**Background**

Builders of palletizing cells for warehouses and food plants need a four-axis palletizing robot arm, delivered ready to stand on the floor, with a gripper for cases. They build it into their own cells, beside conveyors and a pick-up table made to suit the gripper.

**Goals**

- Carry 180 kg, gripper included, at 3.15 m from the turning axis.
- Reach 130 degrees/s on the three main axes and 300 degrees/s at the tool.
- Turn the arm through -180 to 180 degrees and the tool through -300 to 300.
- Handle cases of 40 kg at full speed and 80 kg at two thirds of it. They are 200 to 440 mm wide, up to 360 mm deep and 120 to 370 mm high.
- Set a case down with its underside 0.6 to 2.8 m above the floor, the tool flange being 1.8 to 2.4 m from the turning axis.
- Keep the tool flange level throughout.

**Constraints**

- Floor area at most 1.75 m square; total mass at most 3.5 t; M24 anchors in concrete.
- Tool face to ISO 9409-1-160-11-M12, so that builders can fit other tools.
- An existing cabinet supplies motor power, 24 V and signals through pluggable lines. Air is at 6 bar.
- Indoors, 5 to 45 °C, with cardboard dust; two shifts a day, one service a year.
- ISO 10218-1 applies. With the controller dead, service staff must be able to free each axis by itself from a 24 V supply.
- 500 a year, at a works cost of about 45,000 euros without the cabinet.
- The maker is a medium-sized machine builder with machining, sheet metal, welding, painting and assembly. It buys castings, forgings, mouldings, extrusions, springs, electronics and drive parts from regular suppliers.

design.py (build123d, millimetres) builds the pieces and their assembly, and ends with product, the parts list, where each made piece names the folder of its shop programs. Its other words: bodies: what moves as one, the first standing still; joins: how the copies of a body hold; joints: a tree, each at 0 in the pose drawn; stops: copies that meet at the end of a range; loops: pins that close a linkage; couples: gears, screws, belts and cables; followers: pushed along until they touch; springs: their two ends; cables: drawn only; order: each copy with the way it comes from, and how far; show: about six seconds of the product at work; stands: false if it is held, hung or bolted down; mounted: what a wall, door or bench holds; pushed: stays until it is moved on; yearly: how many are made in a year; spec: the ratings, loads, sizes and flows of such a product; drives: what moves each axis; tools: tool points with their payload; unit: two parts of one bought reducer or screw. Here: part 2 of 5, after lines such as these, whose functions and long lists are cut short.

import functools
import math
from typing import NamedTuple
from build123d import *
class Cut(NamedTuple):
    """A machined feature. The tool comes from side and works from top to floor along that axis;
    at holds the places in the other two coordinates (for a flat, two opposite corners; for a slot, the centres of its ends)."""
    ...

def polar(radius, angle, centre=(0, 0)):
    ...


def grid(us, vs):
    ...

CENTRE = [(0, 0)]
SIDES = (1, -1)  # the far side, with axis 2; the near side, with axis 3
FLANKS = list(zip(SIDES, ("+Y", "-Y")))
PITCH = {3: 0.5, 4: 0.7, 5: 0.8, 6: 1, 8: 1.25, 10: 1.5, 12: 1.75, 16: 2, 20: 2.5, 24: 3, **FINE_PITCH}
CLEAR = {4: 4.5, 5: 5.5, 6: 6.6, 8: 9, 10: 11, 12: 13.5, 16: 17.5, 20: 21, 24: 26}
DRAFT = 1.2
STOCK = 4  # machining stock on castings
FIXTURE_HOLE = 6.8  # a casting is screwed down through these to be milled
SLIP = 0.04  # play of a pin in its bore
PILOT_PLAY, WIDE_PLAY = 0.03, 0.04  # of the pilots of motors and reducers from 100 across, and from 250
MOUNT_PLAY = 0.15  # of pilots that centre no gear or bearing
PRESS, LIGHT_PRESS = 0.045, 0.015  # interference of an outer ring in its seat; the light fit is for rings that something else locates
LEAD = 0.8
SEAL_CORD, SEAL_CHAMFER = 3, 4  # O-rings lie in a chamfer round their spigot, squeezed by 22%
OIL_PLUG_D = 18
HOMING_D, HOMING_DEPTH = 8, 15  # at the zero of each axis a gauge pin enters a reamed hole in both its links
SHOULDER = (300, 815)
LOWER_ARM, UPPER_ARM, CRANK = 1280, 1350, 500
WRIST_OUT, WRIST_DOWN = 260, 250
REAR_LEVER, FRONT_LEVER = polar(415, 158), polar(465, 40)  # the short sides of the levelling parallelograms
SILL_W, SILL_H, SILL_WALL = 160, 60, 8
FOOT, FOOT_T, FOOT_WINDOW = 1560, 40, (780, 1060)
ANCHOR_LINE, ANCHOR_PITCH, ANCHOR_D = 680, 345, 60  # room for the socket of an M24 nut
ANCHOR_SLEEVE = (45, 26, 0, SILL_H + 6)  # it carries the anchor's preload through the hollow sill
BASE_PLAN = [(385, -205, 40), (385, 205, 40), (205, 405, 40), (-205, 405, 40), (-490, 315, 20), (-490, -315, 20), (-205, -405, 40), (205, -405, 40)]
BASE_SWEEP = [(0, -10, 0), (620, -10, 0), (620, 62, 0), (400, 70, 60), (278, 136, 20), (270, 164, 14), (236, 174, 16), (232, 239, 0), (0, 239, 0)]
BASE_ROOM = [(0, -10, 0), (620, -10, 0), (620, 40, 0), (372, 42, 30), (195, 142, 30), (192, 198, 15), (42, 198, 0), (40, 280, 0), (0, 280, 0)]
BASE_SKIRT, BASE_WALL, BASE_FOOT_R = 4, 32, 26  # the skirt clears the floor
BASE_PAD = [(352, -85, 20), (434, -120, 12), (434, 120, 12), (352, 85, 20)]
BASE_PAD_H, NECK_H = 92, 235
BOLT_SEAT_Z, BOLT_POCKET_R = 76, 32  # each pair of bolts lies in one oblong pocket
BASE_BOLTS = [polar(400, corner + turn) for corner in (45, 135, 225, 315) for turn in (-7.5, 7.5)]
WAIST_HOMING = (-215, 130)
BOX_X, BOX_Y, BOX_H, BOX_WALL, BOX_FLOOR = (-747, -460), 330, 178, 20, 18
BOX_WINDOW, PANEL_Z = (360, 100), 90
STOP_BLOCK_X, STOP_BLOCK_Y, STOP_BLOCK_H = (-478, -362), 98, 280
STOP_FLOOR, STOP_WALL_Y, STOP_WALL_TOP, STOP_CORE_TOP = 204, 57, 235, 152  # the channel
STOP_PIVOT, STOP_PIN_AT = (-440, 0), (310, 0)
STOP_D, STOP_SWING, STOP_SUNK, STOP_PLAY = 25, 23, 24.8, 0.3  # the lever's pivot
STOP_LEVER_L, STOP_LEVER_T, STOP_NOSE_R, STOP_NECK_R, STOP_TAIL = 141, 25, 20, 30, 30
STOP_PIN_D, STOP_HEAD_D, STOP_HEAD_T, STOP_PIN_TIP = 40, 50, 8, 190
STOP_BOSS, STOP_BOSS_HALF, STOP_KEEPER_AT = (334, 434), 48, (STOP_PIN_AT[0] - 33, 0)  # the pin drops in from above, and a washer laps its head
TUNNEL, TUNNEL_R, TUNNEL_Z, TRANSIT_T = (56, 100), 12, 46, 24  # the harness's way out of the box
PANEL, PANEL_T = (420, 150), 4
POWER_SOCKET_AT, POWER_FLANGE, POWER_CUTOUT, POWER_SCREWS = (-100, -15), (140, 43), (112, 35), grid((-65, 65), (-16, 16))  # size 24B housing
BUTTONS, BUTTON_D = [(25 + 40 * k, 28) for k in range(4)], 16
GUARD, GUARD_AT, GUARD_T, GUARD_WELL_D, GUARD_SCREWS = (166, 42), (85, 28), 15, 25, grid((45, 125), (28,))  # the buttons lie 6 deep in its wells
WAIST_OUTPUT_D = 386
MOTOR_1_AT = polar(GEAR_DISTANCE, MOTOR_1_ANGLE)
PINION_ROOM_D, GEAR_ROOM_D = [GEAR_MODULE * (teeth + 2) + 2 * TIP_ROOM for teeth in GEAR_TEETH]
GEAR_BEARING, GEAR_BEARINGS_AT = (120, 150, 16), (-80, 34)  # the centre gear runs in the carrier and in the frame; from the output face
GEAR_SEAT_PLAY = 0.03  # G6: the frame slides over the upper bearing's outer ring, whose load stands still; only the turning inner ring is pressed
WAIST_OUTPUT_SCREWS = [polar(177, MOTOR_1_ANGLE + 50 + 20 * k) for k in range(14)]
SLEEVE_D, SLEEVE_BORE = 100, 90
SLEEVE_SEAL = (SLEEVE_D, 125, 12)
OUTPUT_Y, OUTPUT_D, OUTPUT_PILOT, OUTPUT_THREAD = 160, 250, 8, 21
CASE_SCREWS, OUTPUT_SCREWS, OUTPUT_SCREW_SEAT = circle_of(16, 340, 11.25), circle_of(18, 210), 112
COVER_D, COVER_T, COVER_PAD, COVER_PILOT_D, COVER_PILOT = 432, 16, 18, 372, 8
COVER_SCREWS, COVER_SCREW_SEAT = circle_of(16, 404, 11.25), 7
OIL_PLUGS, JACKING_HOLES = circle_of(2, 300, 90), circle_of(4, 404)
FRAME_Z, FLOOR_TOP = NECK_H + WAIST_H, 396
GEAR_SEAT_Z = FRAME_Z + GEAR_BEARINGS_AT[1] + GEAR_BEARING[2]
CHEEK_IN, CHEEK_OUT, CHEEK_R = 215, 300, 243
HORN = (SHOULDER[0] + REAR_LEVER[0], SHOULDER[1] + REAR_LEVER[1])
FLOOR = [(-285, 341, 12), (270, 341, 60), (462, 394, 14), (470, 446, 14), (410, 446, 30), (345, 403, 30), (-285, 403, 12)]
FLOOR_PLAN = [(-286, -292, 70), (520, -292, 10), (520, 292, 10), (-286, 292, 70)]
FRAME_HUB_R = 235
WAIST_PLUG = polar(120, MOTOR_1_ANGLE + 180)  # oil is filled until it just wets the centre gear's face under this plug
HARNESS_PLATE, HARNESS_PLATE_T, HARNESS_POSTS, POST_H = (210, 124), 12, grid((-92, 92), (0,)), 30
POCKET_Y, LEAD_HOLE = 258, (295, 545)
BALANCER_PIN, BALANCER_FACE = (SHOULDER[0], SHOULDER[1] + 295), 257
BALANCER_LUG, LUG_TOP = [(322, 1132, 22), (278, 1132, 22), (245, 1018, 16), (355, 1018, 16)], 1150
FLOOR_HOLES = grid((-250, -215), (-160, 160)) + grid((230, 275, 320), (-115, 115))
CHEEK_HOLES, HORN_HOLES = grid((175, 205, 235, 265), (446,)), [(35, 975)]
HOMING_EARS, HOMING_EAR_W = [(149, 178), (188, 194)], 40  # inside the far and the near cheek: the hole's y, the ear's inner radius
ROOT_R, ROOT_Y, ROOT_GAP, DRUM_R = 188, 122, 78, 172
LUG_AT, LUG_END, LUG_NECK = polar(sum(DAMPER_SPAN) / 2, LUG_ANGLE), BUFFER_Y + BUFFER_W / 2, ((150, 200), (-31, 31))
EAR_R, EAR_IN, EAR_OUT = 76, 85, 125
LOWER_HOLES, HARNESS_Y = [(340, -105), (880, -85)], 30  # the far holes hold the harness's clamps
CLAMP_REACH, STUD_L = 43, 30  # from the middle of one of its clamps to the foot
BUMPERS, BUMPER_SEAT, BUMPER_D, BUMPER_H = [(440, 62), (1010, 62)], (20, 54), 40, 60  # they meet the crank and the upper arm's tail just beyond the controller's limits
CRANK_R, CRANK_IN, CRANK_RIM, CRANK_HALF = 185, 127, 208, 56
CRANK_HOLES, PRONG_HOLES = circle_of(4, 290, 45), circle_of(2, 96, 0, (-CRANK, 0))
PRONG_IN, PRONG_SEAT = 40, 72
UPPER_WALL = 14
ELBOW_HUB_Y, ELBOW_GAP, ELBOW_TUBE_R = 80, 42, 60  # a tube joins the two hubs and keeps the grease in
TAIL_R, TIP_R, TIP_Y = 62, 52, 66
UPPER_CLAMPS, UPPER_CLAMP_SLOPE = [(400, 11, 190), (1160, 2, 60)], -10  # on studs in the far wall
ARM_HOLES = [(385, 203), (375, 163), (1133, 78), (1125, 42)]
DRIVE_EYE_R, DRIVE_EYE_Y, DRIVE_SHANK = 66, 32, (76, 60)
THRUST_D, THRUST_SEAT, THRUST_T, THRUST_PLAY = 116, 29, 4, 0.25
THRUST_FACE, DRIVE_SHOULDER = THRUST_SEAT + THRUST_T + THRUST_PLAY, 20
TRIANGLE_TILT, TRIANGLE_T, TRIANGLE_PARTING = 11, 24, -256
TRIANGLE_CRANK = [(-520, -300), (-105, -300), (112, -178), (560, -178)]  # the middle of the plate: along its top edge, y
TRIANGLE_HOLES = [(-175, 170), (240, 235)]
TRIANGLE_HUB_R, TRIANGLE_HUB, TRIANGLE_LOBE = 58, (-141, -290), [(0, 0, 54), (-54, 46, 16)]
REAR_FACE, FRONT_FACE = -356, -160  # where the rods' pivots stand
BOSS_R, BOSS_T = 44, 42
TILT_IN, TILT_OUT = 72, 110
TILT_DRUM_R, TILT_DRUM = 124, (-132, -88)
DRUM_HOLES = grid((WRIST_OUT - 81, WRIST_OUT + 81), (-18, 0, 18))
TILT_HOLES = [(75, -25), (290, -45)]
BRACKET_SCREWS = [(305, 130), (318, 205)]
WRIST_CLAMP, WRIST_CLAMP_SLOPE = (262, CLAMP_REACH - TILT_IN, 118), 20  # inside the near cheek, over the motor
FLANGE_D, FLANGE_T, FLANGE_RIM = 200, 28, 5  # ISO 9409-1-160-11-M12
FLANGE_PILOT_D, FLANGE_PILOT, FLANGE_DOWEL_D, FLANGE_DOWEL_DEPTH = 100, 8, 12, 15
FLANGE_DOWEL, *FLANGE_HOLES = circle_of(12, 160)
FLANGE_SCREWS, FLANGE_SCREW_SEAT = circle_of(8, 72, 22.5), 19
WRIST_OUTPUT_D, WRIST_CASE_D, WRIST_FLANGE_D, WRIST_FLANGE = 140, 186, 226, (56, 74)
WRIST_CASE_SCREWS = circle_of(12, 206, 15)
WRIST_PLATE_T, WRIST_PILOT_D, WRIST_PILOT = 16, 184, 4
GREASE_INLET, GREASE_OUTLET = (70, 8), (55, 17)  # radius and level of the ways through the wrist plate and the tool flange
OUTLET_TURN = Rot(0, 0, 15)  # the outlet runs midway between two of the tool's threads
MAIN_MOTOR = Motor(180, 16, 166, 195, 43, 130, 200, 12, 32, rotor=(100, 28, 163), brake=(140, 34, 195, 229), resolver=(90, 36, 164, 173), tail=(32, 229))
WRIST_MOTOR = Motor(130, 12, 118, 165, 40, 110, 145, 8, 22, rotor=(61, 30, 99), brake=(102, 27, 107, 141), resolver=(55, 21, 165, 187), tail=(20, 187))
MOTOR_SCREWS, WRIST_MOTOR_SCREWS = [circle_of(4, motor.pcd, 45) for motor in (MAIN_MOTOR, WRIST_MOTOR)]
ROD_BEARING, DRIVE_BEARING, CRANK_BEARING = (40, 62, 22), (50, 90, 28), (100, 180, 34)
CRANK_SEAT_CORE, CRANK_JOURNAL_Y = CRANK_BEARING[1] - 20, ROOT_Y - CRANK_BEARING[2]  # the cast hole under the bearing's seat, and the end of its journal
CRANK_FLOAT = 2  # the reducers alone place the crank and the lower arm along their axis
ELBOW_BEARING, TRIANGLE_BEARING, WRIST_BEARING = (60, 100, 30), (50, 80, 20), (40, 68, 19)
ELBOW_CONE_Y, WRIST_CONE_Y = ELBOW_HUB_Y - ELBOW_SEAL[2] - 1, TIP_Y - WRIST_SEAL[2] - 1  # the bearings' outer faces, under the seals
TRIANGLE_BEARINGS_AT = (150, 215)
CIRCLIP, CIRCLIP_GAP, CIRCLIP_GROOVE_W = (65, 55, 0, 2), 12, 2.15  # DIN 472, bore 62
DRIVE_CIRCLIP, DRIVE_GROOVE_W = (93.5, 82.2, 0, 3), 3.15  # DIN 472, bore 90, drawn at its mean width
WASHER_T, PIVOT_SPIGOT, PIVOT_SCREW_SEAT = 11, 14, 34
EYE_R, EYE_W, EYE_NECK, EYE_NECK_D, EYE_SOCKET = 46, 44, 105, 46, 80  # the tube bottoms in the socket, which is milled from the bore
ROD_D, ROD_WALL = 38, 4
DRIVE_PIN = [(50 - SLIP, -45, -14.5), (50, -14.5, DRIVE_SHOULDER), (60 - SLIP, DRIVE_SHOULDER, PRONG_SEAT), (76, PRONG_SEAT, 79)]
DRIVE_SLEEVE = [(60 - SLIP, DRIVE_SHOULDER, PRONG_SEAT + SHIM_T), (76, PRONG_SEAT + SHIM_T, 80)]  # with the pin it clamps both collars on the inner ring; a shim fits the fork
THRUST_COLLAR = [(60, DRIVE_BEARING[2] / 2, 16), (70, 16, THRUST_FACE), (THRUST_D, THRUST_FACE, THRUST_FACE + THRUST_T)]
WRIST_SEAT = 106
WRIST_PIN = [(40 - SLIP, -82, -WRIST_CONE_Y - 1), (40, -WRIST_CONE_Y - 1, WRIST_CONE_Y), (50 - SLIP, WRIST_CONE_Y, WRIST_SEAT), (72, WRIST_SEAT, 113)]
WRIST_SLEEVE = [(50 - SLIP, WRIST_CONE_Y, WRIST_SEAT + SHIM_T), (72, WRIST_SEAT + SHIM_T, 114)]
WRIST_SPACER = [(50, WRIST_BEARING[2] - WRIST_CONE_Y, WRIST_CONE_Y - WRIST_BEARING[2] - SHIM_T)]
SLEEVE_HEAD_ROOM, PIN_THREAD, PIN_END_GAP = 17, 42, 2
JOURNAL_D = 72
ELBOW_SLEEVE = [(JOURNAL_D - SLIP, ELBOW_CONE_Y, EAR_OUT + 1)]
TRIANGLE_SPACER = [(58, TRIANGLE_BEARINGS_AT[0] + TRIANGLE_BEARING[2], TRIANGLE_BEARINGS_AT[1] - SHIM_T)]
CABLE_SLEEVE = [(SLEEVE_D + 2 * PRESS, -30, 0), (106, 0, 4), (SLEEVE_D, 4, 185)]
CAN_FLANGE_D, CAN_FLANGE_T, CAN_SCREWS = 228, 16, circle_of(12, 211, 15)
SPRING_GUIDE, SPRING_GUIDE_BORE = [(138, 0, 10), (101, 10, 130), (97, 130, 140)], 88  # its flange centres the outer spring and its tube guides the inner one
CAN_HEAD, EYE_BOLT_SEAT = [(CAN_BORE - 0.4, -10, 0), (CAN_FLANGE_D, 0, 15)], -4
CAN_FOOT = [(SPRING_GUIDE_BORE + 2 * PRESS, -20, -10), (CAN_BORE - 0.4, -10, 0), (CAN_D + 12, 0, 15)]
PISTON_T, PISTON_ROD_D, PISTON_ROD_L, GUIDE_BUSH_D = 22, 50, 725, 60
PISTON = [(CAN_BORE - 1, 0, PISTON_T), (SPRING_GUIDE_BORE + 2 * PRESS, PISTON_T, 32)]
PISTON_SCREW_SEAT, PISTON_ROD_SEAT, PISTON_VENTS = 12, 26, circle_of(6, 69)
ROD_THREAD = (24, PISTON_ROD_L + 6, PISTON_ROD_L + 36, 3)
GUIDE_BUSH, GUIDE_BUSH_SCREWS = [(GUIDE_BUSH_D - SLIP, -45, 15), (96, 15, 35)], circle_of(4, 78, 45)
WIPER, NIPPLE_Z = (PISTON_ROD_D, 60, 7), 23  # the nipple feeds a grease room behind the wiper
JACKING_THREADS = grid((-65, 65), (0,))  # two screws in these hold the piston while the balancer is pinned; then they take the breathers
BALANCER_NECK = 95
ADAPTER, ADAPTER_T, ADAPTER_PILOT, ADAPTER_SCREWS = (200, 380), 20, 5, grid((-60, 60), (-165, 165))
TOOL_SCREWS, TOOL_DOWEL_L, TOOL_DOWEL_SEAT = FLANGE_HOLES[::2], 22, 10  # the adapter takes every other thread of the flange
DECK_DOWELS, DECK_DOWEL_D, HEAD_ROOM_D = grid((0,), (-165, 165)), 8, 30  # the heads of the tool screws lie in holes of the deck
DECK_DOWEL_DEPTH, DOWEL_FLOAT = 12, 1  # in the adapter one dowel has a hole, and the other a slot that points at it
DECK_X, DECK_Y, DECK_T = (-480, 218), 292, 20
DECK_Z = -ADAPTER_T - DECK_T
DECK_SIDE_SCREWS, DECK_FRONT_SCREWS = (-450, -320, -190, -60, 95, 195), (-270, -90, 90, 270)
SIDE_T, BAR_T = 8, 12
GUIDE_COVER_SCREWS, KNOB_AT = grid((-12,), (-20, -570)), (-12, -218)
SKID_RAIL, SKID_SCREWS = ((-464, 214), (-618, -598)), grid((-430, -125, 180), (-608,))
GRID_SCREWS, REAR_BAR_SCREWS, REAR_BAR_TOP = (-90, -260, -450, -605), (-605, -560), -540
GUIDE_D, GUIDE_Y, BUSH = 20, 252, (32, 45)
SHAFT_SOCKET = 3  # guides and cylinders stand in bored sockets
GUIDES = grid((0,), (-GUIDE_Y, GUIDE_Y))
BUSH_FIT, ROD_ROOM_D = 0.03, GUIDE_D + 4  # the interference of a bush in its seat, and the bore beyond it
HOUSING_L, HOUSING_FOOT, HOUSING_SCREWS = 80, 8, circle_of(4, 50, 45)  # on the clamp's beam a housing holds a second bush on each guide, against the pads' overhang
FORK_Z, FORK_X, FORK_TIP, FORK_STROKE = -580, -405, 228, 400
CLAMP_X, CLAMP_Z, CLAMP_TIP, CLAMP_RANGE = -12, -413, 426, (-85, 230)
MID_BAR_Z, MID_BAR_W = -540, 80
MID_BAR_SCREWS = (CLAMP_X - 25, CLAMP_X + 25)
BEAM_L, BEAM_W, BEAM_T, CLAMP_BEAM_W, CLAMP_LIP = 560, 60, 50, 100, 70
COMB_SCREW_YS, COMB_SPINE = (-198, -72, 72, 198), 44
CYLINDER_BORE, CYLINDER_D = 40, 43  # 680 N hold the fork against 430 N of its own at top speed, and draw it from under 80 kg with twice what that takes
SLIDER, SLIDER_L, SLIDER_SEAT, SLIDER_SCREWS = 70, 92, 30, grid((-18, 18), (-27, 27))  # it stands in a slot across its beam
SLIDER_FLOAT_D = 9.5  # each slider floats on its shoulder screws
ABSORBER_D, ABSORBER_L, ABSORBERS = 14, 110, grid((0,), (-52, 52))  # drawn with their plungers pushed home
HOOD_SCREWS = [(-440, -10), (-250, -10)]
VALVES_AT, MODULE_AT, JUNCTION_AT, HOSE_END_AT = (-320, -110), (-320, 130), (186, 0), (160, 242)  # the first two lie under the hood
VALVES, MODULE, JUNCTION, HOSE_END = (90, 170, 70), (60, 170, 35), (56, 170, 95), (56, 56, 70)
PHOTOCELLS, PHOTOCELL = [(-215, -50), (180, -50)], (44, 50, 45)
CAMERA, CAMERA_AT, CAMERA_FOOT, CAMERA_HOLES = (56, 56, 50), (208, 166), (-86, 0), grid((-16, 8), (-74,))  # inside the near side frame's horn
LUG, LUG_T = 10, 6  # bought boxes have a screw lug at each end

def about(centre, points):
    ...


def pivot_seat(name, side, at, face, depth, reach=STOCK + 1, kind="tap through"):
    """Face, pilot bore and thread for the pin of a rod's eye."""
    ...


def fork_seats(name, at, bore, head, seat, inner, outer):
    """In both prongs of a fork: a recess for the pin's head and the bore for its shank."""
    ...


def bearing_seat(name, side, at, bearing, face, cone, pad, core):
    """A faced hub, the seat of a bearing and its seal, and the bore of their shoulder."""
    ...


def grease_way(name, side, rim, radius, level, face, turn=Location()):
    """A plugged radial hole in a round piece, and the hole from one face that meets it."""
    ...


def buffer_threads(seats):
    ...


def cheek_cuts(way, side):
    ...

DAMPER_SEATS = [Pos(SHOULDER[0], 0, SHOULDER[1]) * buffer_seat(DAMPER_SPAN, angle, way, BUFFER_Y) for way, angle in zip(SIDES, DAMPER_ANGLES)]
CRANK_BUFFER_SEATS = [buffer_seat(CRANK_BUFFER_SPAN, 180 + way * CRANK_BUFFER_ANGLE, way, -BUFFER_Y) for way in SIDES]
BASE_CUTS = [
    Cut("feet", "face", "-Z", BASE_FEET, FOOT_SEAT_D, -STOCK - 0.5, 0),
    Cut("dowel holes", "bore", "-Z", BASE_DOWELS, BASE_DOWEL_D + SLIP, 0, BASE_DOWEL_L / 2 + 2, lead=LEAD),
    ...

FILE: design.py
FRAME_CUTS = [
    Cut("hub face", "face", "-Z", CENTRE, 2 * FRAME_HUB_R + 4, FRAME_Z - 6 - STOCK - 0.5, FRAME_Z - 6, WAIST_OUTPUT_D - 10),
    Cut("waist pilot", "bore", "-Z", CENTRE, WAIST_OUTPUT_D, FRAME_Z - 6, FRAME_Z, GEAR_ROOM_D - 2 * STOCK - 2, LEAD),
    Cut("gear room wall", "face", "-Z", CENTRE, GEAR_ROOM_D, FRAME_Z, FRAME_Z + 32, GEAR_ROOM_D - 2 * STOCK - 2),
    Cut("gear room", "face", "-Z", CENTRE, 170, FRAME_Z + 28, FRAME_Z + 33, 112),
    Cut("gear bearing seat", "bore", "-Z", CENTRE, GEAR_BEARING[1] + GEAR_SEAT_PLAY, FRAME_Z + 33, GEAR_SEAT_Z, 112, LEAD),
    Cut("inner ring relief", "face", "-Z", CENTRE, GEAR_BEARING[1] - 8, GEAR_SEAT_Z, GEAR_SEAT_Z + 1, 112),
    Cut("lip seal seat", "bore", "-Z", CENTRE, SLEEVE_SEAL[1], GEAR_SEAT_Z + 1, GEAR_SEAT_Z + 1 + SLEEVE_SEAL[2], 112, LEAD),
    Cut("homing hole", "ream", "+Z", [WAIST_HOMING], HOMING_D, FLOOR_TOP + 6, FRAME_Z + 4),
    Cut("stop boss", "face", "+Z", [STOP_PIN_AT], 2 * STOP_BOSS_HALF + 42, STOP_BOSS[1] + STOCK + 1, STOP_BOSS[1]),
    Cut("stop pin head", "face", "+Z", [STOP_PIN_AT], STOP_HEAD_D + 0.5, STOP_BOSS[1], STOP_BOSS[1] - STOP_HEAD_T),
    Cut("stop pin seat", "bore", "+Z", [STOP_PIN_AT], STOP_PIN_D, STOP_BOSS[1] - STOP_HEAD_T, STOP_BOSS[0] - 1, STOP_PIN_D - 0.5, LEAD),
    Cut("stop pin screw", "tap", "+Z", [STOP_KEEPER_AT], 12, STOP_BOSS[1], STOP_BOSS[1] - 26),
    Cut("motor face", "face", "+Z", [MOTOR_1_AT], 238, 405, FLOOR_TOP, PINION_ROOM_D - 2 * STOCK - 2),
    Cut("motor pilot", "bore", "+Z", [MOTOR_1_AT], MAIN_MOTOR.spigot, FLOOR_TOP, FLOOR_TOP - 10, PINION_ROOM_D - 2 * STOCK - 2, SEAL_CHAMFER),
    Cut("pinion room", "face", "+Z", [MOTOR_1_AT], PINION_ROOM_D, FLOOR_TOP - 10, FRAME_Z + 7, PINION_ROOM_D - 2 * STOCK - 2),
    Cut("pinion room floor", "face", "+Z", [MOTOR_1_AT], PINION_ROOM_D, FRAME_Z + 7, FRAME_Z + 3),
    Cut("motor screws", "tap", "+Z", about(MOTOR_1_AT, MOTOR_SCREWS), 12, FLOOR_TOP, FLOOR_TOP - 17),
    Cut("screw seats", "face", "+Z", [*WAIST_OUTPUT_SCREWS, WAIST_PLUG, *HARNESS_POSTS], 28, 405, FLOOR_TOP),
    Cut("oil plug", "tap through", "+Z", [WAIST_PLUG], OIL_PLUG_D, FLOOR_TOP, FRAME_Z + 33),
    Cut("harness posts", "tap", "+Z", HARNESS_POSTS, 8, FLOOR_TOP, FLOOR_TOP - 16),
    Cut("screw holes", "drill", "+Z", WAIST_OUTPUT_SCREWS, CLEAR[16], FLOOR_TOP, FRAME_Z),
    *cheek_cuts(1, "+Y"),
    *pivot_seat("balancer pin", "+Y", BALANCER_PIN, BALANCER_FACE, 42),
    Cut("rest", "flat", "+Y", [(BALANCER_PIN[0] - 50, LUG_TOP), (BALANCER_PIN[0] + 50, LUG_TOP + 20)], 0, BALANCER_FACE + 2, BALANCER_FACE - BOSS_T - 1),
    *buffer_threads(DAMPER_SEATS),
    *cheek_cuts(-1, "-Y"),
    *pivot_seat("rod pin", "-Y", HORN, REAR_FACE, 43, kind="tap"),
    Cut("fixture holes", "drill", "+Z", FLOOR_HOLES, FIXTURE_HOLE, 405, 340),
    Cut("fixture holes", "drill", "+Y", CHEEK_HOLES, FIXTURE_HOLE, CHEEK_OUT, POCKET_Y - 2),
    Cut("fixture holes", "drill", "-Y", CHEEK_HOLES + HORN_HOLES, FIXTURE_HOLE, -CHEEK_OUT, 2 - POCKET_Y),
]
GEAR_COVER_CUTS = [
    Cut("jacking threads", "tap through", "+Z", JACKING_HOLES, 8, COVER_T, -COVER_PILOT),
    Cut("pilot", "spigot", "-Z", CENTRE, COVER_D + 10, -COVER_PILOT, 0, COVER_PILOT_D - WIDE_PLAY, 0.5),
    Cut("motor face", "face", "+Z", CENTRE, 350, COVER_PAD + STOCK + 1, COVER_PAD, 118),
    Cut("motor pilot", "bore", "+Z", CENTRE, MAIN_MOTOR.spigot, COVER_PAD, -COVER_PILOT - 0.5, 118, SEAL_CHAMFER),
    Cut("motor screws", "tap", "+Z", MOTOR_SCREWS, 12, COVER_PAD, COVER_PAD - 17),
    Cut("oil plugs", "tap through", "+Z", OIL_PLUGS, OIL_PLUG_D, COVER_PAD, -COVER_PILOT),
    Cut("screw seats", "face", "+Z", COVER_SCREWS, 18, COVER_T + 1, COVER_SCREW_SEAT),
    Cut("screw holes", "drill", "+Z", COVER_SCREWS, CLEAR[10], COVER_SCREW_SEAT, 0),
]
LOWER_ARM_CUTS = [
    Cut("lug end", "face", "+Y", [LUG_AT], 130, LUG_END + STOCK + 1, LUG_END),
    Cut("drum face", "face", "+Y", CENTRE, 2 * DRUM_R + 4, OUTPUT_Y + OUTPUT_PILOT + STOCK + 1, OUTPUT_Y + OUTPUT_PILOT, 116),
    Cut("reducer pilot", "bore", "+Y", CENTRE, OUTPUT_D, OUTPUT_Y + OUTPUT_PILOT, OUTPUT_Y, 116, LEAD),
    Cut("reducer screws", "tap", "+Y", OUTPUT_SCREWS, 16, OUTPUT_Y, OUTPUT_Y - OUTPUT_THREAD),
    Cut("crank bearing seat", "bore", "-Y", CENTRE, CRANK_BEARING[1] - LIGHT_PRESS, -ROOT_Y, CRANK_FLOAT - CRANK_JOURNAL_Y, CRANK_SEAT_CORE - 4, LEAD),
    Cut("homing hole", "ream", "-Z", [(0, HOMING_EARS[0][0])], HOMING_D, 2 - DRUM_R, 2 + HOMING_DEPTH - DRUM_R),
    *[cut for way, side in FLANKS for cut in (
        Cut("ear face", "face", side, [(LOWER_ARM, 0)], 124, way * (EAR_OUT + STOCK + 1), way * EAR_OUT, 56),
        Cut("journal bore", "bore", side, [(LOWER_ARM, 0)], JOURNAL_D, way * EAR_OUT, way * (EAR_IN - 4), 56, LEAD))],
    *[cut for at, seat in zip(BUMPERS, BUMPER_SEAT) for cut in (
        Cut("bumper seat", "flat", "+Y", [(at[0] - 36, seat), (at[0] + 36, seat + 20)], 0, 100, at[1] - BUMPER_D / 2 - 2),
        Cut("bumper thread", "tap", "+Z", [at], 8, seat, seat - 15))],
    Cut("clamp posts", "tap through", "+Y", LOWER_HOLES, 8, 120, 92),
    Cut("fixture holes", "drill", "-Y", LOWER_HOLES, FIXTURE_HOLE, -120, -92),
]
CRANK_CUTS = [
    Cut("rim", "face", "-Y", CENTRE, 2 * CRANK_R + 6, -CRANK_RIM - STOCK - 2, -CRANK_RIM, 316),
    Cut("reducer pilot", "bore", "-Y", CENTRE, OUTPUT_D, -OUTPUT_Y - OUTPUT_PILOT, -OUTPUT_Y, 50, LEAD),
    Cut("datum bore", "bore", "-Y", CENTRE, 60, -OUTPUT_Y, -ROOT_Y + 10, 50),  # cut with the pilot; the journal is centred on it
    Cut("reducer screws", "tap", "-Y", OUTPUT_SCREWS, 16, -OUTPUT_Y, OUTPUT_THREAD - OUTPUT_Y),
    Cut("fixture holes", "drill", "-Y", CRANK_HOLES, FIXTURE_HOLE, -OUTPUT_Y - OUTPUT_PILOT, -CRANK_IN),
    *[Cut("fixture holes", "drill", side, PRONG_HOLES, FIXTURE_HOLE, way * 81, way * (PRONG_IN - 2)) for way, side in FLANKS],
    *buffer_threads(CRANK_BUFFER_SEATS),
    Cut("homing hole", "ream", "+X", [(-HOMING_EARS[1][0], 0)], HOMING_D, CRANK_R, CRANK_R - HOMING_DEPTH),
    Cut("journal end", "face", "+Y", CENTRE, 120, 7 - CRANK_JOURNAL_Y, -CRANK_JOURNAL_Y),
    Cut("journal", "spigot", "+Y", CENTRE, 140, -CRANK_JOURNAL_Y, -ROOT_Y, CRANK_BEARING[0], LEAD),
    *fork_seats("rod pin", (-CRANK, 0), 60, 76, PRONG_SEAT, PRONG_IN, 85),
]
UPPER_ARM_CUTS = [
    *[cut for side in ("+Y", "-Y") for cut in (
        *bearing_seat("elbow", side, (0, 0), ELBOW_BEARING, ELBOW_HUB_Y, ELBOW_CONE_Y, 170, 78),
        *bearing_seat("wrist", side, (UPPER_ARM, 0), WRIST_BEARING, TIP_Y, WRIST_CONE_Y, 112, 44))],
    *fork_seats("rod pin", (-CRANK, 0), 60, 76, PRONG_SEAT, PRONG_IN, 85),
    Cut("equipment holes", "tap through", "-Y", ARM_HOLES, 12, -72, -44),
    Cut("equipment holes", "tap through", "+Y", ARM_HOLES, 12, 72, 44),
    *[Cut("clamp studs", "tap through", "+Y", [(x, z)], 8, y + CLAMP_REACH + UPPER_WALL + 3, y + CLAMP_REACH - 1) for x, y, z in UPPER_CLAMPS],
]
DRIVE_ROD_EYES = [(0, 0), (LOWER_ARM, 0)]
DRIVE_ROD_HOLES, DRIVE_PAD_R = [(74, 0), (LOWER_ARM - 74, 0)], 16
DRIVE_ROD_CUTS = [
    Cut("fixture holes", "drill", "-Y", DRIVE_ROD_HOLES, FIXTURE_HOLE, -DRIVE_EYE_Y, DRIVE_EYE_Y),
    *[Cut("washer seats", "face", side, DRIVE_ROD_EYES, THRUST_D, way * (DRIVE_EYE_Y + 1), way * THRUST_SEAT, 68) for way, side in FLANKS],
    Cut("bearing seats", "bore", "-Y", DRIVE_ROD_EYES, DRIVE_BEARING[1] - PRESS, -THRUST_SEAT, DRIVE_BEARING[2] / 2, 68, LEAD),
    Cut("shoulders", "face", "-Y", DRIVE_ROD_EYES, 80, DRIVE_BEARING[2] / 2, DRIVE_EYE_Y + 0.5, 68),
    Cut("circlip grooves", "groove", "-Y", DRIVE_ROD_EYES, DRIVE_CIRCLIP[0], -DRIVE_BEARING[2] / 2 - DRIVE_GROOVE_W, -DRIVE_BEARING[2] / 2),
]
TRIANGLE_CUTS = [
    Cut("outer hub face", "face", "-Y", CENTRE, 2 * TRIANGLE_HUB_R + 1, TRIANGLE_HUB[1] - STOCK - 1, TRIANGLE_HUB[1], 60),
    Cut("cap seat", "bore", "-Y", CENTRE, 82, TRIANGLE_HUB[1], TRIANGLE_HUB[1] + 14, 60, LEAD),
    Cut("outer bearing seat", "bore", "-Y", CENTRE, TRIANGLE_BEARING[1] - PRESS, TRIANGLE_HUB[1] + 14, -TRIANGLE_BEARINGS_AT[1], 60),
    *pivot_seat("rear pin", "-Y", REAR_LEVER, REAR_FACE, 43, kind="tap"),
    Cut("inner hub face", "face", "+Y", CENTRE, 2 * TRIANGLE_HUB_R + 4, TRIANGLE_HUB[0] + STOCK + 1, TRIANGLE_HUB[0]),
    Cut("inner bearing seat", "bore", "+Y", CENTRE, TRIANGLE_BEARING[1] - PRESS, TRIANGLE_HUB[0], -TRIANGLE_BEARINGS_AT[0] - TRIANGLE_BEARING[2], 60, LEAD),
    Cut("shoulder", "face", "+Y", CENTRE, 70, -TRIANGLE_BEARINGS_AT[0] - TRIANGLE_BEARING[2], -TRIANGLE_BEARINGS_AT[1] - 1, 60),
    *pivot_seat("front pin", "+Y", FRONT_LEVER, FRONT_FACE, 46),
    *[Cut("fixture holes", "drill", "-Y", [at], FIXTURE_HOLE, y - TRIANGLE_T / 2, y + TRIANGLE_T / 2) for at, (_, y) in zip(TRIANGLE_HOLES, TRIANGLE_CRANK[1:])],
    Cut("front boss recess", "face", "-Y", [FRONT_LEVER], 54, FRONT_FACE - 47, FRONT_FACE - 40),
]
TILT_CUTS = [
    *fork_seats("wrist pin", (0, 0), 50, 72, WRIST_SEAT, TILT_IN, TILT_OUT + 2),
    *pivot_seat("rod pin", "-Y", FRONT_LEVER, -TILT_OUT, TILT_OUT - TILT_IN, 20),
    Cut("bracket screws", "tap through", "-Y", BRACKET_SCREWS, 8, -TILT_OUT, -TILT_IN),
    Cut("clamp stud", "tap", "+Y", [WRIST_CLAMP[::2]], 8, -TILT_IN, -TILT_IN - 18),
    Cut("rest", "flat", "-Y", about(FRONT_LEVER, [(-35, 39), (35, 59)]), 0, -TILT_OUT, 2 - TILT_IN),
    *[Cut("fixture holes", "drill", side, TILT_HOLES, FIXTURE_HOLE, way * TILT_OUT, way * (TILT_IN - 2)) for way, side in FLANKS],
    Cut("fixture recesses", "sink", "-Z", DRUM_HOLES, 16, TILT_DRUM[0] - 2 * STOCK, TILT_DRUM[0] + 14),
    Cut("fixture holes", "drill", "-Z", DRUM_HOLES, FIXTURE_HOLE, TILT_DRUM[0] + 14, TILT_DRUM[1] + 4),
    Cut("drive face", "face", "-Z", [(WRIST_OUT, 0)], 2 * TILT_DRUM_R + 6, TILT_DRUM[0] - 6, TILT_DRUM[0], 130),
    Cut("drive pilot", "bore", "-Z", [(WRIST_OUT, 0)], WRIST_PILOT_D, TILT_DRUM[0], TILT_DRUM[0] + WRIST_PILOT + 1, 130, LEAD),
    Cut("drive screws", "tap", "-Z", about((WRIST_OUT, 0), WRIST_CASE_SCREWS), 8, TILT_DRUM[0], TILT_DRUM[0] + 20),
    Cut("homing hole", "ream", "+Y", [(WRIST_OUT, sum(TILT_DRUM) / 2)], HOMING_D, TILT_DRUM_R - 4, TILT_DRUM_R - 4 - HOMING_DEPTH),
]


def eye_cuts(neck):
    half = ROD_BEARING[2] / 2
    return [Cut("bearing seat", "bore", "-Y", CENTRE, ROD_BEARING[1] - LIGHT_PRESS, -EYE_W / 2, half, 44, LEAD),
            Cut("shoulder", "face", "-Y", CENTRE, 56, half, EYE_W / 2 + 0.5, 44),
            Cut("circlip groove", "groove", "-Y", CENTRE, CIRCLIP[0], -half - CIRCLIP_GROOVE_W, -half),
            Cut("neck face", "face", "+X", CENTRE, 70, neck + STOCK + 1, neck)]


ROD_EYE_CUTS = [*eye_cuts(EYE_NECK), Cut("tube socket", "face", "+X", CENTRE, ROD_D + 0.3, EYE_NECK, EYE_SOCKET, lead=0.5)]
BALANCER_EYE_CUTS = [*eye_cuts(BALANCER_NECK), Cut("thread", "tap", "+X", CENTRE, ROD_THREAD[0], BALANCER_NECK, BALANCER_NECK - 41)]
WRIST_PLATE_CUTS = [
    Cut("reducer screws", "drill", "+Z", WRIST_CASE_SCREWS, CLEAR[8], WRIST_PLATE_T, 0),
    Cut("motor screws", "tap", "+Z", WRIST_MOTOR_SCREWS, 8, WRIST_PLATE_T + WRIST_PILOT, 5),
    *grease_way("grease inlet", "+Y", WRIST_FLANGE_D / 2, *GREASE_INLET, -WRIST_PILOT),
]
TOOL_FLANGE_CUTS = [
    Cut("screw seats", "face", "-Z", FLANGE_SCREWS, 18, FLANGE_PILOT, FLANGE_SCREW_SEAT),
    Cut("screw holes", "drill", "-Z", FLANGE_SCREWS, CLEAR[10], FLANGE_SCREW_SEAT, FLANGE_T),
    Cut("tool screws", "tap through", "-Z", FLANGE_HOLES, 12, 0, FLANGE_T),
    Cut("dowel hole", "ream", "-Z", [FLANGE_DOWEL], FLANGE_DOWEL_D, 0, FLANGE_DOWEL_DEPTH),
    Cut("homing hole", "ream", "+Y", [(0, FLANGE_T / 2)], HOMING_D, FLANGE_D / 2, FLANGE_D / 2 - HOMING_D),  # under the tilt housing's, for a gauge with two pins
    *grease_way("grease outlet", "-X", FLANGE_D / 2, *GREASE_OUTLET, FLANGE_T, OUTLET_TURN),
]
ADAPTER_CUTS = [
    Cut("pilot", "spigot", "+Z", CENTRE, FLANGE_D + 20, ADAPTER_PILOT, 0, FLANGE_PILOT_D - MOUNT_PLAY, LEAD),
    Cut("flange screws", "drill", "+Z", TOOL_SCREWS, CLEAR[12], 0, -ADAPTER_T),
    Cut("deck screws", "drill", "+Z", ADAPTER_SCREWS, CLEAR[10], ADAPTER_PILOT, -ADAPTER_T),
    Cut("dowel hole", "ream", "+Z", [FLANGE_DOWEL], FLANGE_DOWEL_D, 0, -TOOL_DOWEL_SEAT),
    Cut("deck dowel hole", "ream", "-Z", DECK_DOWELS[:1], DECK_DOWEL_D, -ADAPTER_T, DECK_DOWEL_DEPTH - ADAPTER_T),
    Cut("deck dowel slot", "slot", "-Z", about(DECK_DOWELS[1], grid((0,), (-DOWEL_FLOAT, DOWEL_FLOAT))), DECK_DOWEL_D + SLIP, -ADAPTER_T, DECK_DOWEL_DEPTH - ADAPTER_T),
]


def lugs(at, size):
    return [(at[0], at[1] + way * (size[1] / 2 + LUG)) for way in SIDES]


def edge_taps(name, at):
    return [Cut(name, "tap", side, at, 6, way * DECK_Y, way * (DECK_Y - 15)) for way, side in FLANKS]


def shaft_sockets(side, places, face):
    """For a guide, the cylinder and the other guide."""
    floor = face - SHAFT_SOCKET * (1 if side[0] == "+" else -1)
    return [Cut("guide sockets", "bore", side, places[::2], GUIDE_D + SLIP, face, floor, lead=0.5), Cut("cylinder socket", "bore", side, places[1:2], CYLINDER_D + SLIP, face, floor, lead=0.5)]

def beam_cuts(edges, absorbers):
    return [Cut("bush seats", "bore", "+Z", GUIDES, BUSH[0] - BUSH_FIT, BEAM_T, BEAM_T - BUSH[1], lead=LEAD),
            Cut("rod clearance", "drill", "+Z", GUIDES, ROD_ROOM_D, BEAM_T - BUSH[1], 0),
            Cut("slider slot", "flat", "+Z", [(edges[0] - 12, -SLIDER / 2 - 2), (edges[1] + 12, SLIDER / 2 + 2)], 0, BEAM_T, SLIDER_SEAT),
            Cut("cylinder clearance", "face", "+Z", CENTRE, CYLINDER_D + 4, SLIDER_SEAT, -0.5),
            Cut("slider screws", "drill", "+Z", SLIDER_SCREWS, SLIDER_FLOAT_D, SLIDER_SEAT, 0),
            Cut("shock absorbers", "tap through", "+Z", absorbers, ABSORBER_D, BEAM_T, 0)]


DECK_LUGS = [*lugs(VALVES_AT, VALVES), *lugs(MODULE_AT, MODULE), *lugs(JUNCTION_AT, JUNCTION), *lugs(HOSE_END_AT, HOSE_END)]
SHAFT_YS = (-GUIDE_Y, 0, GUIDE_Y)
CLAMP_SHAFTS, FORK_SHAFTS = grid((CLAMP_X,), SHAFT_YS), grid(SHAFT_YS, (FORK_Z,))
DECK_CUTS = [
    *shaft_sockets("-Z", CLAMP_SHAFTS, 0),
    Cut("adapter dowels", "ream", "+Z", DECK_DOWELS, DECK_DOWEL_D, DECK_T, DECK_T - 10),
    Cut("adapter screws", "tap through", "+Z", ADAPTER_SCREWS, 10, DECK_T, 0),
    Cut("box screws", "tap through", "+Z", DECK_LUGS, 5, DECK_T, 0),
    Cut("rod screws", "drill", "+Z", CLAMP_SHAFTS, CLEAR[8], DECK_T, 0, lead=4.5),
    Cut("grid screws", "tap", "+X", grid(DECK_FRONT_SCREWS, (DECK_T / 2,)), 6, DECK_X[1], DECK_X[1] - 16),
    *edge_taps("side frame screws", grid(DECK_SIDE_SCREWS, (DECK_T / 2,))),
]
PHOTOCELL_SCREWS = [(y + way * (PHOTOCELL[1] / 2 + LUG), z) for y, z in PHOTOCELLS for way in SIDES]
GRID_TOP_SCREWS = grid(DECK_FRONT_SCREWS, (DECK_Z + DECK_T / 2,))
GRID_CUTS = [
    *shaft_sockets("-X", FORK_SHAFTS, 0),
    Cut("deck screws", "drill", "+X", GRID_TOP_SCREWS, CLEAR[6], BAR_T, 0),
    Cut("rod screws", "drill", "+X", FORK_SHAFTS, CLEAR[8], BAR_T, 0, lead=4.5),
    Cut("photocell screws", "tap through", "+X", PHOTOCELL_SCREWS, 5, BAR_T, 0),
    *edge_taps("side frame screws", grid((BAR_T / 2,), GRID_SCREWS)),
]
REAR_BAR_CUTS = [*shaft_sockets("+X", FORK_SHAFTS, BAR_T), Cut("rod screws", "drill", "-X", FORK_SHAFTS, CLEAR[8], 0, BAR_T, lead=4.5),
                 *edge_taps("side frame screws", grid((BAR_T / 2,), REAR_BAR_SCREWS))]
MID_BAR_CUTS = [*shaft_sockets("+Z", CLAMP_SHAFTS, BAR_T), Cut("rod screws", "drill", "-Z", CLAMP_SHAFTS, CLEAR[8], 0, BAR_T, lead=4.5),
                *edge_taps("side frame screws", grid(MID_BAR_SCREWS, (BAR_T / 2,)))]
SIDE_SCREWS = [*grid(DECK_SIDE_SCREWS, (DECK_Z + DECK_T / 2,)), *grid((DECK_X[1] + BAR_T / 2,), GRID_SCREWS),
               *grid((DECK_X[0] + BAR_T / 2,), REAR_BAR_SCREWS), *grid(MID_BAR_SCREWS, (MID_BAR_Z + BAR_T / 2,))]
SIDE_FRAME_CUTS = [Cut("frame screws", "drill", "-Y", SIDE_SCREWS, CLEAR[6], -SIDE_T, 0),
                   Cut("hood, trim and camera screws", "tap through", "-Y", HOOD_SCREWS + GUIDE_COVER_SCREWS + SKID_SCREWS + about(CAMERA_AT, CAMERA_HOLES), 5, -SIDE_T, 0),
                   Cut("knob", "tap through", "-Y", [KNOB_AT], 8, -SIDE_T, 0)]
FORK_BEAM_CUTS = [*beam_cuts((-BEAM_W / 2, BEAM_W / 2), ABSORBERS[:1]), Cut("comb screws", "tap", "+X", grid(COMB_SCREW_YS, (COMB_SPINE / 2,)), 8, BEAM_W / 2, BEAM_W / 2 - 22)]
BUSH_SCREWS = [at for guide in GUIDES for at in about(guide, HOUSING_SCREWS)]
CLAMP_BEAM_CUTS = [*beam_cuts((CLAMP_LIP - CLAMP_BEAM_W, CLAMP_LIP), ABSORBERS), Cut("bush screws", "tap", "+Z", BUSH_SCREWS, 5, BEAM_T, BEAM_T - 12),
                   Cut("comb screws", "tap", "-Z", grid((CLAMP_LIP - COMB_SPINE / 2,), COMB_SCREW_YS), 8, 0, 22)]

SILL_CUTS = [Cut("anchor holes", "drill", "+Z", grid((-ANCHOR_LINE, -ANCHOR_PITCH, ANCHOR_PITCH, ANCHOR_LINE), ((FOOT - SILL_W) / 2 - ANCHOR_LINE,)), ANCHOR_SLEEVE[0] + 0.2, SILL_H / 2, -SILL_H / 2)]
PANEL_CUTS = [Cut("socket and guard screws", "tap through", "+Z", about(POWER_SOCKET_AT, POWER_SCREWS) + GUARD_SCREWS, 4, PANEL_T, 0)]
GUARD_CUTS = [Cut("wells", "drill", "+Z", BUTTONS, GUARD_WELL_D, GUARD_T, 0), Cut("screw holes", "drill", "+Z", GUARD_SCREWS, CLEAR[4], GUARD_T, 0)]
STOP_LEVER_CUTS = [Cut("pivot", "drill", "+Z", CENTRE, STOP_D + 1, STOP_LEVER_T, 0)]
CAN_HEAD_CUTS = [Cut("jacking threads", "tap through", "+Z", JACKING_THREADS, 12, CAN_HEAD[-1][2], CAN_HEAD[0][1]), Cut("screw holes", "drill", "+Z", CAN_SCREWS, CLEAR[8], CAN_HEAD[-1][2], 0)]
CAN_FLANGE_CUTS = [Cut("head screws", "tap through", "-Z", CAN_SCREWS, 8, 0, CAN_FLANGE_T)]
CAN_FOOT_CUTS = [Cut("bush screws", "tap", "+Z", GUIDE_BUSH_SCREWS, 6, CAN_FOOT[-1][2], 2)]
GUIDE_BUSH_CUTS = [Cut("screw holes", "drill", "+Z", GUIDE_BUSH_SCREWS, CLEAR[6], GUIDE_BUSH[-1][2], GUIDE_BUSH[-1][1]),
                   Cut("nipple", "tap", "+X", [(0, NIPPLE_Z)], 6, GUIDE_BUSH[-1][0] / 2, GUIDE_BUSH[-1][0] / 2 - 8),
                   Cut("grease way", "drill", "+X", [(0, NIPPLE_Z)], 3, GUIDE_BUSH[-1][0] / 2, PISTON_ROD_D / 2 + 2)]
BUSH_HOUSING_CUTS = [Cut("screw holes", "drill", "-Z", HOUSING_SCREWS, CLEAR[5], 0, HOUSING_FOOT)]
PISTON_CUTS = [Cut("vents", "drill", "-Z", PISTON_VENTS, 12, 0, PISTON[-1][2])]


def axial(name, kind, d, top, floor, lead=0):
    """A feature on the axis of a turned piece."""
    return Cut(name, kind, "+Z" if top > floor else "-Z", CENTRE, d, top, floor, lead=lead)


def sleeve_bores(steps, pin):
    start, end = steps[0][1], steps[-1][2]
    return [axial("screw hole", "drill", CLEAR[16], start, end), axial("pin seat", "bore", pin[1][0], start, PIN_END_GAP - pin[0][1], LEAD),
            axial("screw seat", "face", 26, end, end - SLEEVE_HEAD_ROOM)]


PIVOT_PIN_BORES = [axial("screw hole", "drill", CLEAR[16], -12, 54), axial("screw seat", "face", 26, 54, PIVOT_SCREW_SEAT)]
SUPPORT_WASHER_BORES = [axial("bore", "bore", 40.1, WASHER_T, 0, 0.5)]
DRIVE_PIN_BORES = [axial("screw", "tap", 16, DRIVE_PIN[0][1], DRIVE_PIN[0][1] + PIN_THREAD)]
DRIVE_SLEEVE_BORES = sleeve_bores(DRIVE_SLEEVE, DRIVE_PIN)
THRUST_COLLAR_BORES = [axial("bore", "bore", DRIVE_BEARING[0] + 0.1, THRUST_COLLAR[0][1], THRUST_COLLAR[-1][2], 0.5),
                       axial("shoulder room", "bore", 60.2, THRUST_COLLAR[-1][2], DRIVE_SHOULDER, LEAD)]
THRUST_WASHER_BORES = [axial("bore", "face", DRIVE_BEARING[1] + 2, end, middle) for end, middle in ((THRUST_T, 1), (0, 2))]
WRIST_PIN_BORES = [axial("screw", "tap", 16, WRIST_PIN[0][1], WRIST_PIN[0][1] + PIN_THREAD)]
WRIST_SLEEVE_BORES = sleeve_bores(WRIST_SLEEVE, WRIST_PIN)
WRIST_SPACER_BORES = [axial("bore", "face", WRIST_BEARING[0] + 0.2, WRIST_SPACER[0][2], WRIST_SPACER[0][1], 0.5)]
ELBOW_SHAFT_BORES = [axial("balancer pin", "bore", ROD_BEARING[0], -BALANCER_FACE, PIVOT_SPIGOT - BALANCER_FACE, LEAD),
                     axial("balancer screw", "tap", 16, PIVOT_SPIGOT - BALANCER_FACE, PIN_THREAD - BALANCER_FACE)]
ELBOW_SLEEVE_BORES = [axial("bore", "bore", ELBOW_BEARING[0] + PILOT_PLAY, ELBOW_SLEEVE[0][1], EAR_OUT - 2, 0.5),
                      axial("thread relief", "face", ELBOW_BEARING[0] + 1, ELBOW_SLEEVE[0][2], EAR_OUT - 3)]
TRIANGLE_SPACER_BORES = [axial("bore", "face", TRIANGLE_BEARING[0] + 0.2, TRIANGLE_SPACER[0][2], TRIANGLE_SPACER[0][1], 0.5)]
CABLE_SLEEVE_BORES = [axial("bore", "face", SLEEVE_BORE, end, middle, 2) for end, middle in ((CABLE_SLEEVE[0][1], 80), (CABLE_SLEEVE[-1][2], 78))]
CAN_HEAD_BORES = [axial("bolt hole", "drill", 25, CAN_HEAD[0][1], CAN_HEAD[-1][2]), axial("bolt seat", "face", 56, CAN_HEAD[0][1], EYE_BOLT_SEAT)]
CAN_FOOT_BORES = [axial("bush seat", "bore", GUIDE_BUSH_D, CAN_FOOT[-1][2], CAN_FOOT[0][1], LEAD)]
GUIDE_BUSH_BORES = [axial("bore", "bore", PISTON_ROD_D + 0.1, GUIDE_BUSH[0][1], NIPPLE_Z, LEAD), axial("grease room", "face", 56, GUIDE_BUSH[-1][2], NIPPLE_Z - 5),
                    axial("wiper seat", "bore", WIPER[1], GUIDE_BUSH[-1][2], GUIDE_BUSH[-1][2] - WIPER[2], 0.5)]
SPRING_GUIDE_BORES = [axial("bore", "bore", SPRING_GUIDE_BORE, 0, SPRING_GUIDE[-1][2] - 3, LEAD), axial("mouth", "face", SPRING_GUIDE_BORE + 1, SPRING_GUIDE[-1][2], SPRING_GUIDE[-1][2] - 4)]
PISTON_BORES = [axial("screw hole", "drill", CLEAR[16], PISTON[-1][2], 0), axial("rod seat", "bore", PISTON_ROD_D + 0.1, PISTON[-1][2], PISTON_ROD_SEAT, LEAD),
                axial("screw seat", "face", 26, 0, PISTON_SCREW_SEAT)]
PISTON_ROD_BORES = [axial("screw", "tap", 16, 0, PIN_THREAD)]
WRIST_PLATE_BORES = [axial("motor pilot", "bore", WRIST_MOTOR.spigot, WRIST_PLATE_T + WRIST_PILOT, 8, SEAL_CHAMFER), axial("gear room", "face", 60, -WRIST_PILOT, 9)]
TOOL_FLANGE_BORES = [axial("tool pilot", "bore", FLANGE_PILOT_D, 0, FLANGE_PILOT, LEAD), axial("reducer pilot", "bore", WRIST_OUTPUT_D, FLANGE_T + FLANGE_RIM, FLANGE_T, LEAD),
                     axial("centre hole", "drill", 40, 0, FLANGE_T + FLANGE_RIM)]
BUSH_HOUSING_BORES = [axial("rod clearance", "drill", ROD_ROOM_D, 0, HOUSING_L - BUSH[1]), axial("bush seat", "bore", BUSH[0] - BUSH_FIT, HOUSING_L, HOUSING_L - BUSH[1], LEAD)]
FORK_START, CLAMP_START = DECK_X[0] + BAR_T - SHAFT_SOCKET, MID_BAR_Z + BAR_T - SHAFT_SOCKET
FORK_SPAN, CLAMP_SPAN = DECK_X[1] + SHAFT_SOCKET - FORK_START, DECK_Z + SHAFT_SOCKET - CLAMP_START


def end_threads(length):
    return [axial("end screw", "tap", 8, 0, 24), axial("end screw", "tap", 8, length, length - 24)]


UPRIGHT = (Align.CENTER, Align.CENTER, Align.MIN)
HANGING = (Align.CENTER, Align.CENTER, Align.MAX)
FACING = {"+Z": Rot(0, 0, 0), "-Z": Rot(180, 0, 0), "+Y": Rot(-90, 0, 0), "-Y": Rot(90, 0, 0), "+X": Rot(0, 90, 0), "-X": Rot(0, -90, 0)}


def spot(side, at, level):
    """The place on a face that looks toward side, with its z pointing out of the face."""
    point = list(at)
    point.insert("XYZ".index(side[1]), level)
    return Pos(*point) * FACING[side]


def across(way, y, at=(0, 0)):
    """A place y from the middle on the far (1) or near (-1) side, with its z pointing outward."""
    return spot("+Y" if way > 0 else "-Y", at, way * y)


def outline(corners):
    """A polygon from (u, v, corner radius)."""
    with BuildSketch(mode=Mode.PRIVATE) as sketch:
        Polygon(*[corner[:2] for corner in corners], align=None)
        for u, v, radius in corners:
            if radius:
                fillet(sketch.vertices().sort_by_distance((u, v, 0))[0], radius)
    return sketch.face()


def oblong(us, vs, radius):
    return outline([(us[0], vs[0], radius), (us[1], vs[0], radius), (us[1], vs[1], radius), (us[0], vs[1], radius)])


def belt(circles):
    """The outline that runs anticlockwise round circles (u, v, radius); a negative radius is a hollow."""
    spans = []
    for (u0, v0, r0), (u1, v1, r1) in zip(circles, circles[1:] + circles[:1]):
        angle = math.degrees(math.atan2(v1 - v0, u1 - u0) - math.acos((r0 - r1) / math.hypot(u1 - u0, v1 - v0)))
        spans.append((Vector(polar(r0, angle, (u0, v0))), Vector(polar(r1, angle, (u1, v1)))))
    with BuildSketch(mode=Mode.PRIVATE) as sketch:
        with BuildLine():
            for (start, end), (following, _) in zip(spans, spans[1:] + spans[:1]):
                Line(start, end)
                TangentArc(end, following, tangent=end - start)
        make_face()
    return sketch.face()


def disc(radius, at=(0, 0)):
    return Face(Wire.make_circle(radius, Plane((*at, 0))))


def drafted(face, height, edge=0, draft=DRAFT):
    """A face drawn up from the parting with draft, its top edge rounded."""
    with BuildPart(mode=Mode.PRIVATE) as block:
        extrude(face if face.normal_at().Z > 0 else -face, height, taper=draft)
        if edge:
            fillet(block.faces().sort_by(Axis.Z)[-1].edges(), edge)
    return block.part


def slab(face, near, far, edge=0, parting=0, plane=Plane.XZ):
    """An outline in x and z, drawn with draft toward the near and the far side of its parting."""
    with BuildPart(mode=Mode.PRIVATE) as block:
        if near:
            add(drafted(face, near, edge))
        if far:
            add(drafted(face, far, edge).mirror(Plane.XY))
    return plane.offset(-parting).location * block.part


def cored(way, at, d, inner, outer):
    """A cast hole along y that opens toward its side."""
    taper = (outer - inner) * math.tan(math.radians(2))
    return across(way, inner, at) * Solid.make_cone(d / 2, d / 2 + taper, outer - inner)


def beam(rows, wall=0):
    """A cast beam lofted through its rows, parted at y = 0; with a wall, the room inside it."""
    sections = []
    for x, low, high, half, radius in rows:
        low, high, half, radius = low + wall, high - wall, half - wall, max(radius - wall, 10)
        lean = half * math.tan(math.radians(1.5 * DRAFT))
        corners = [(0, low, 0), (half, low + lean, radius), (half, high - lean, radius), (0, high, 0), (-half, high - lean, radius), (-half, low + lean, radius)]
        sections.append(Plane.YZ.offset(x) * outline(corners))
    with BuildPart(mode=Mode.PRIVATE) as body:
        loft(sections)
    return body.part


def turned(profile):
    """A body of revolution about z from (radius, z) or (radius, z, corner radius)."""
    with BuildPart(mode=Mode.PRIVATE) as body:
        revolve(Plane.XZ * outline([(*point, 0)[:3] for point in profile]), Axis.Z)
    return body.part


def stepped(steps):
    """The (radius, z) profile of a stepped shaft, with a lead-in on each outer corner."""
    profile = []
    for before, (d, z0, z1), after in zip([(0,), *steps], steps, [*steps[1:], (0,)]):
        r = d / 2
        profile += [(r - LEAD, z0), (r, z0 + LEAD)] if d - before[0] > 2 * LEAD else [(r, z0)]
        profile += [(r, z1 - LEAD), (r - LEAD, z1)] if d - after[0] > 2 * LEAD else [(r, z1)]
    return profile


def shaft(steps):
    return turned([(0, steps[0][1]), *stepped(steps), (0, steps[-1][2])])


def tube(outside, inside, z0, z1):
    return turned([(inside / 2, z0), (outside / 2, z0), (outside / 2, z1), (inside / 2, z1)])


def drilled_depth(cut):
    """How deep the full diameter of the drill goes under a blind thread or a reamed hole."""
    return abs(cut.top - cut.floor) + (2 * PITCH[cut.d] if cut.kind == "tap" else 1)


def drill_size(cut):
    return {"drill": cut.d, "sink": cut.d, "ream": cut.d - 0.3}.get(cut.kind) or round(cut.d - PITCH[cut.d] + 0.001, 1)


def cut_profile(cut):
    """What a round feature takes away, as (radius, z) under its top."""
    r, depth = cut.d / 2, abs(cut.top - cut.floor)
    if cut.kind == "spigot":
        return [(cut.core / 2, -depth), (r, -depth), (r, 0), (cut.core / 2 - cut.lead, 0), (cut.core / 2, -cut.lead)]
    floor = [(0, -depth - r * math.tan(math.radians(31)) * (cut.kind == "sink"))]
    if cut.kind in ("tap", "ream"):
        core, deep = drill_size(cut) / 2, drilled_depth(cut)
        floor = [(0, -deep - core * math.tan(math.radians(20))), (core, -deep), (core, -depth)]
    mouth = [(r, -cut.lead), (r + cut.lead, 0)] if cut.lead else [(r, 0)]
    return [*floor, (r, -depth), *mouth, (0, 0)]


def machine(cuts):
    """Takes the listed features out of the piece that is being built."""
    for cut in cuts:
        if cut.kind == "flat":
            a, b = spot(cut.side, cut.at[0], min(cut.top, cut.floor)).position, spot(cut.side, cut.at[1], max(cut.top, cut.floor)).position
            add(Solid.make_box(*(b - a), Plane(a)), mode=Mode.SUBTRACT)
            if cut.d:
                with Locations(*[spot(cut.side, (cut.at[0][0] + cut.d / 2, v), cut.top) for _, v in cut.at]):
                    Cylinder(cut.d / 2, abs(cut.top - cut.floor), align=HANGING, mode=Mode.SUBTRACT)
        elif cut.kind == "slot":
            a, b = [spot(cut.side, at, cut.top).position for at in cut.at]
            with BuildSketch(Plane((a + b) / 2, x_dir=b - a, z_dir=FACING[cut.side].z_axis.direction), mode=Mode.PRIVATE) as mouth:
                SlotCenterToCenter((b - a).length, cut.d)
            extrude(mouth.sketch, -abs(cut.top - cut.floor), mode=Mode.SUBTRACT)
        else:
            tool = turned(cut_profile(cut))
            with Locations(*[cut.slant * spot(cut.side, at, cut.top) for at in cut.at]):
                add(tool, mode=Mode.SUBTRACT)


# Castings: each has its outer body, the room that its core leaves, and its machined features

def bolt_pairs(radius):
    return [belt([(*bolt, radius) for bolt in pair]) for pair in zip(BASE_BOLTS[::2], BASE_BOLTS[1::2])]


def base_feet():
    return [slab(foot, 58, BASE_SKIRT + STOCK, parting=-BASE_SKIRT, plane=Plane.XY) for foot in bolt_pairs(BASE_FOOT_R)]


def hollow(face, top, floor):
    """A cast pocket that opens upward."""
    return slab(face, 0, top - floor, 2, parting=-top, plane=Plane.XY)


@functools.cache
def base_body():
    sole = Pos(0, 0, BASE_SKIRT)
    with BuildPart() as body:
        add(sole * drafted(outline(BASE_PLAN), NECK_H + 20, draft=2))
        add(turned(BASE_SWEEP), mode=Mode.INTERSECT)
        pad = sole * drafted(outline(BASE_PAD), BASE_PAD_H - BASE_SKIRT, 4)
        with PolarLocations(4, 4, 45):
            add(pad)
        add([hollow(pocket, BASE_PAD_H + 8, BOLT_SEAT_Z + STOCK) for pocket in bolt_pairs(BOLT_POCKET_R)], mode=Mode.SUBTRACT)
        add(sole * drafted(oblong((BOX_X[0] - 5.8, BOX_X[1]), (-BOX_Y - 2, BOX_Y + 2), 20), BOX_H + STOCK - BASE_SKIRT, 3))
        add(sole * drafted(oblong(STOP_BLOCK_X, (-STOP_BLOCK_Y, STOP_BLOCK_Y), 18), STOP_BLOCK_H - BASE_SKIRT, 3))
        for half, floor in ((STOP_WALL_Y + 6, STOP_WALL_TOP), (STOP_WALL_Y - 2, STOP_FLOOR + STOCK)):
            add(hollow(oblong((STOP_BLOCK_X[0] - 10, STOP_BLOCK_X[1] + 10), (-half, half), 6), STOP_BLOCK_H + 5, floor), mode=Mode.SUBTRACT)
        add(sole * drafted(disc(26, WAIST_HOMING), NECK_H + STOCK - BASE_SKIRT))
        add(base_feet())
    return body.part


@functools.cache
def base_room():
    with BuildPart() as room:
        add(turned(BASE_ROOM))
        inside = [(x - math.copysign(BASE_WALL, x) * (1 if abs(x) > abs(y) else 0.4), y - math.copysign(BASE_WALL, y) * (0.4 if x > abs(y) else 1), 20) for x, y, _ in BASE_PLAN]
        add(Pos(0, 0, BASE_SKIRT) * drafted(outline(inside), STOP_BLOCK_H), mode=Mode.INTERSECT)
        add(base_feet(), mode=Mode.SUBTRACT)
        add(Pos(0, 0, 30) * drafted(oblong((STOP_BLOCK_X[0] + 20, STOP_BLOCK_X[1] - 24), (28 - STOP_BLOCK_Y, STOP_BLOCK_Y - 28), 14), STOP_CORE_TOP - 30, 4))
        add(Pos(0, 0, BOX_FLOOR) * drafted(oblong((BOX_X[0] + BOX_WALL - 4, BOX_X[1] - 42), (BOX_WALL - BOX_Y, BOX_Y - BOX_WALL), 14), BOX_H + 20))
        with BuildSketch(Plane.YZ.offset(BOX_X[1] - 60)):
            with Locations((0, TUNNEL_Z)):
                RectangleRounded(*TUNNEL[::-1], TUNNEL_R)
        extrude(amount=260)
        with BuildSketch(Plane.YZ.offset(BOX_X[0] - 30)):
            with Locations((0, PANEL_Z)):
                RectangleRounded(*BOX_WINDOW, 12)
        extrude(amount=70)
    return room.part


def make_base():
    with BuildPart() as base:
        add(base_body())
        add(base_room(), mode=Mode.SUBTRACT)
        machine(BASE_CUTS)
    return base.part


@functools.cache
def frame_floor():
    with BuildPart() as floor:
        add(slab(outline(FLOOR), CHEEK_OUT, CHEEK_OUT))
        extrude(outline(FLOOR_PLAN), SHOULDER[1], mode=Mode.INTERSECT)
        add(turned([(0, FRAME_Z - 6 - STOCK), (FRAME_HUB_R, FRAME_Z - 6 - STOCK), (FRAME_HUB_R, FRAME_Z + 30), (0, FRAME_Z + 30)]))
        boss = oblong((STOP_PIN_AT[0] - STOP_BOSS_HALF - 4, STOP_PIN_AT[0] + STOP_BOSS_HALF - 4), (STOP_BOSS[0], STOP_BOSS[1] + STOCK), 10)
        add(slab(boss, STOP_BOSS_HALF, STOP_BOSS_HALF, 8))
    return floor.part


def balancer_lug():
    with BuildPart() as lug:
        add(slab(belt(BALANCER_LUG), 0, BOSS_T + 1, parting=BALANCER_FACE - BOSS_T))
        add(slab(disc(BOSS_R - 8, BALANCER_PIN), 0, BOSS_T + STOCK, parting=BALANCER_FACE - BOSS_T))
    return lug.part
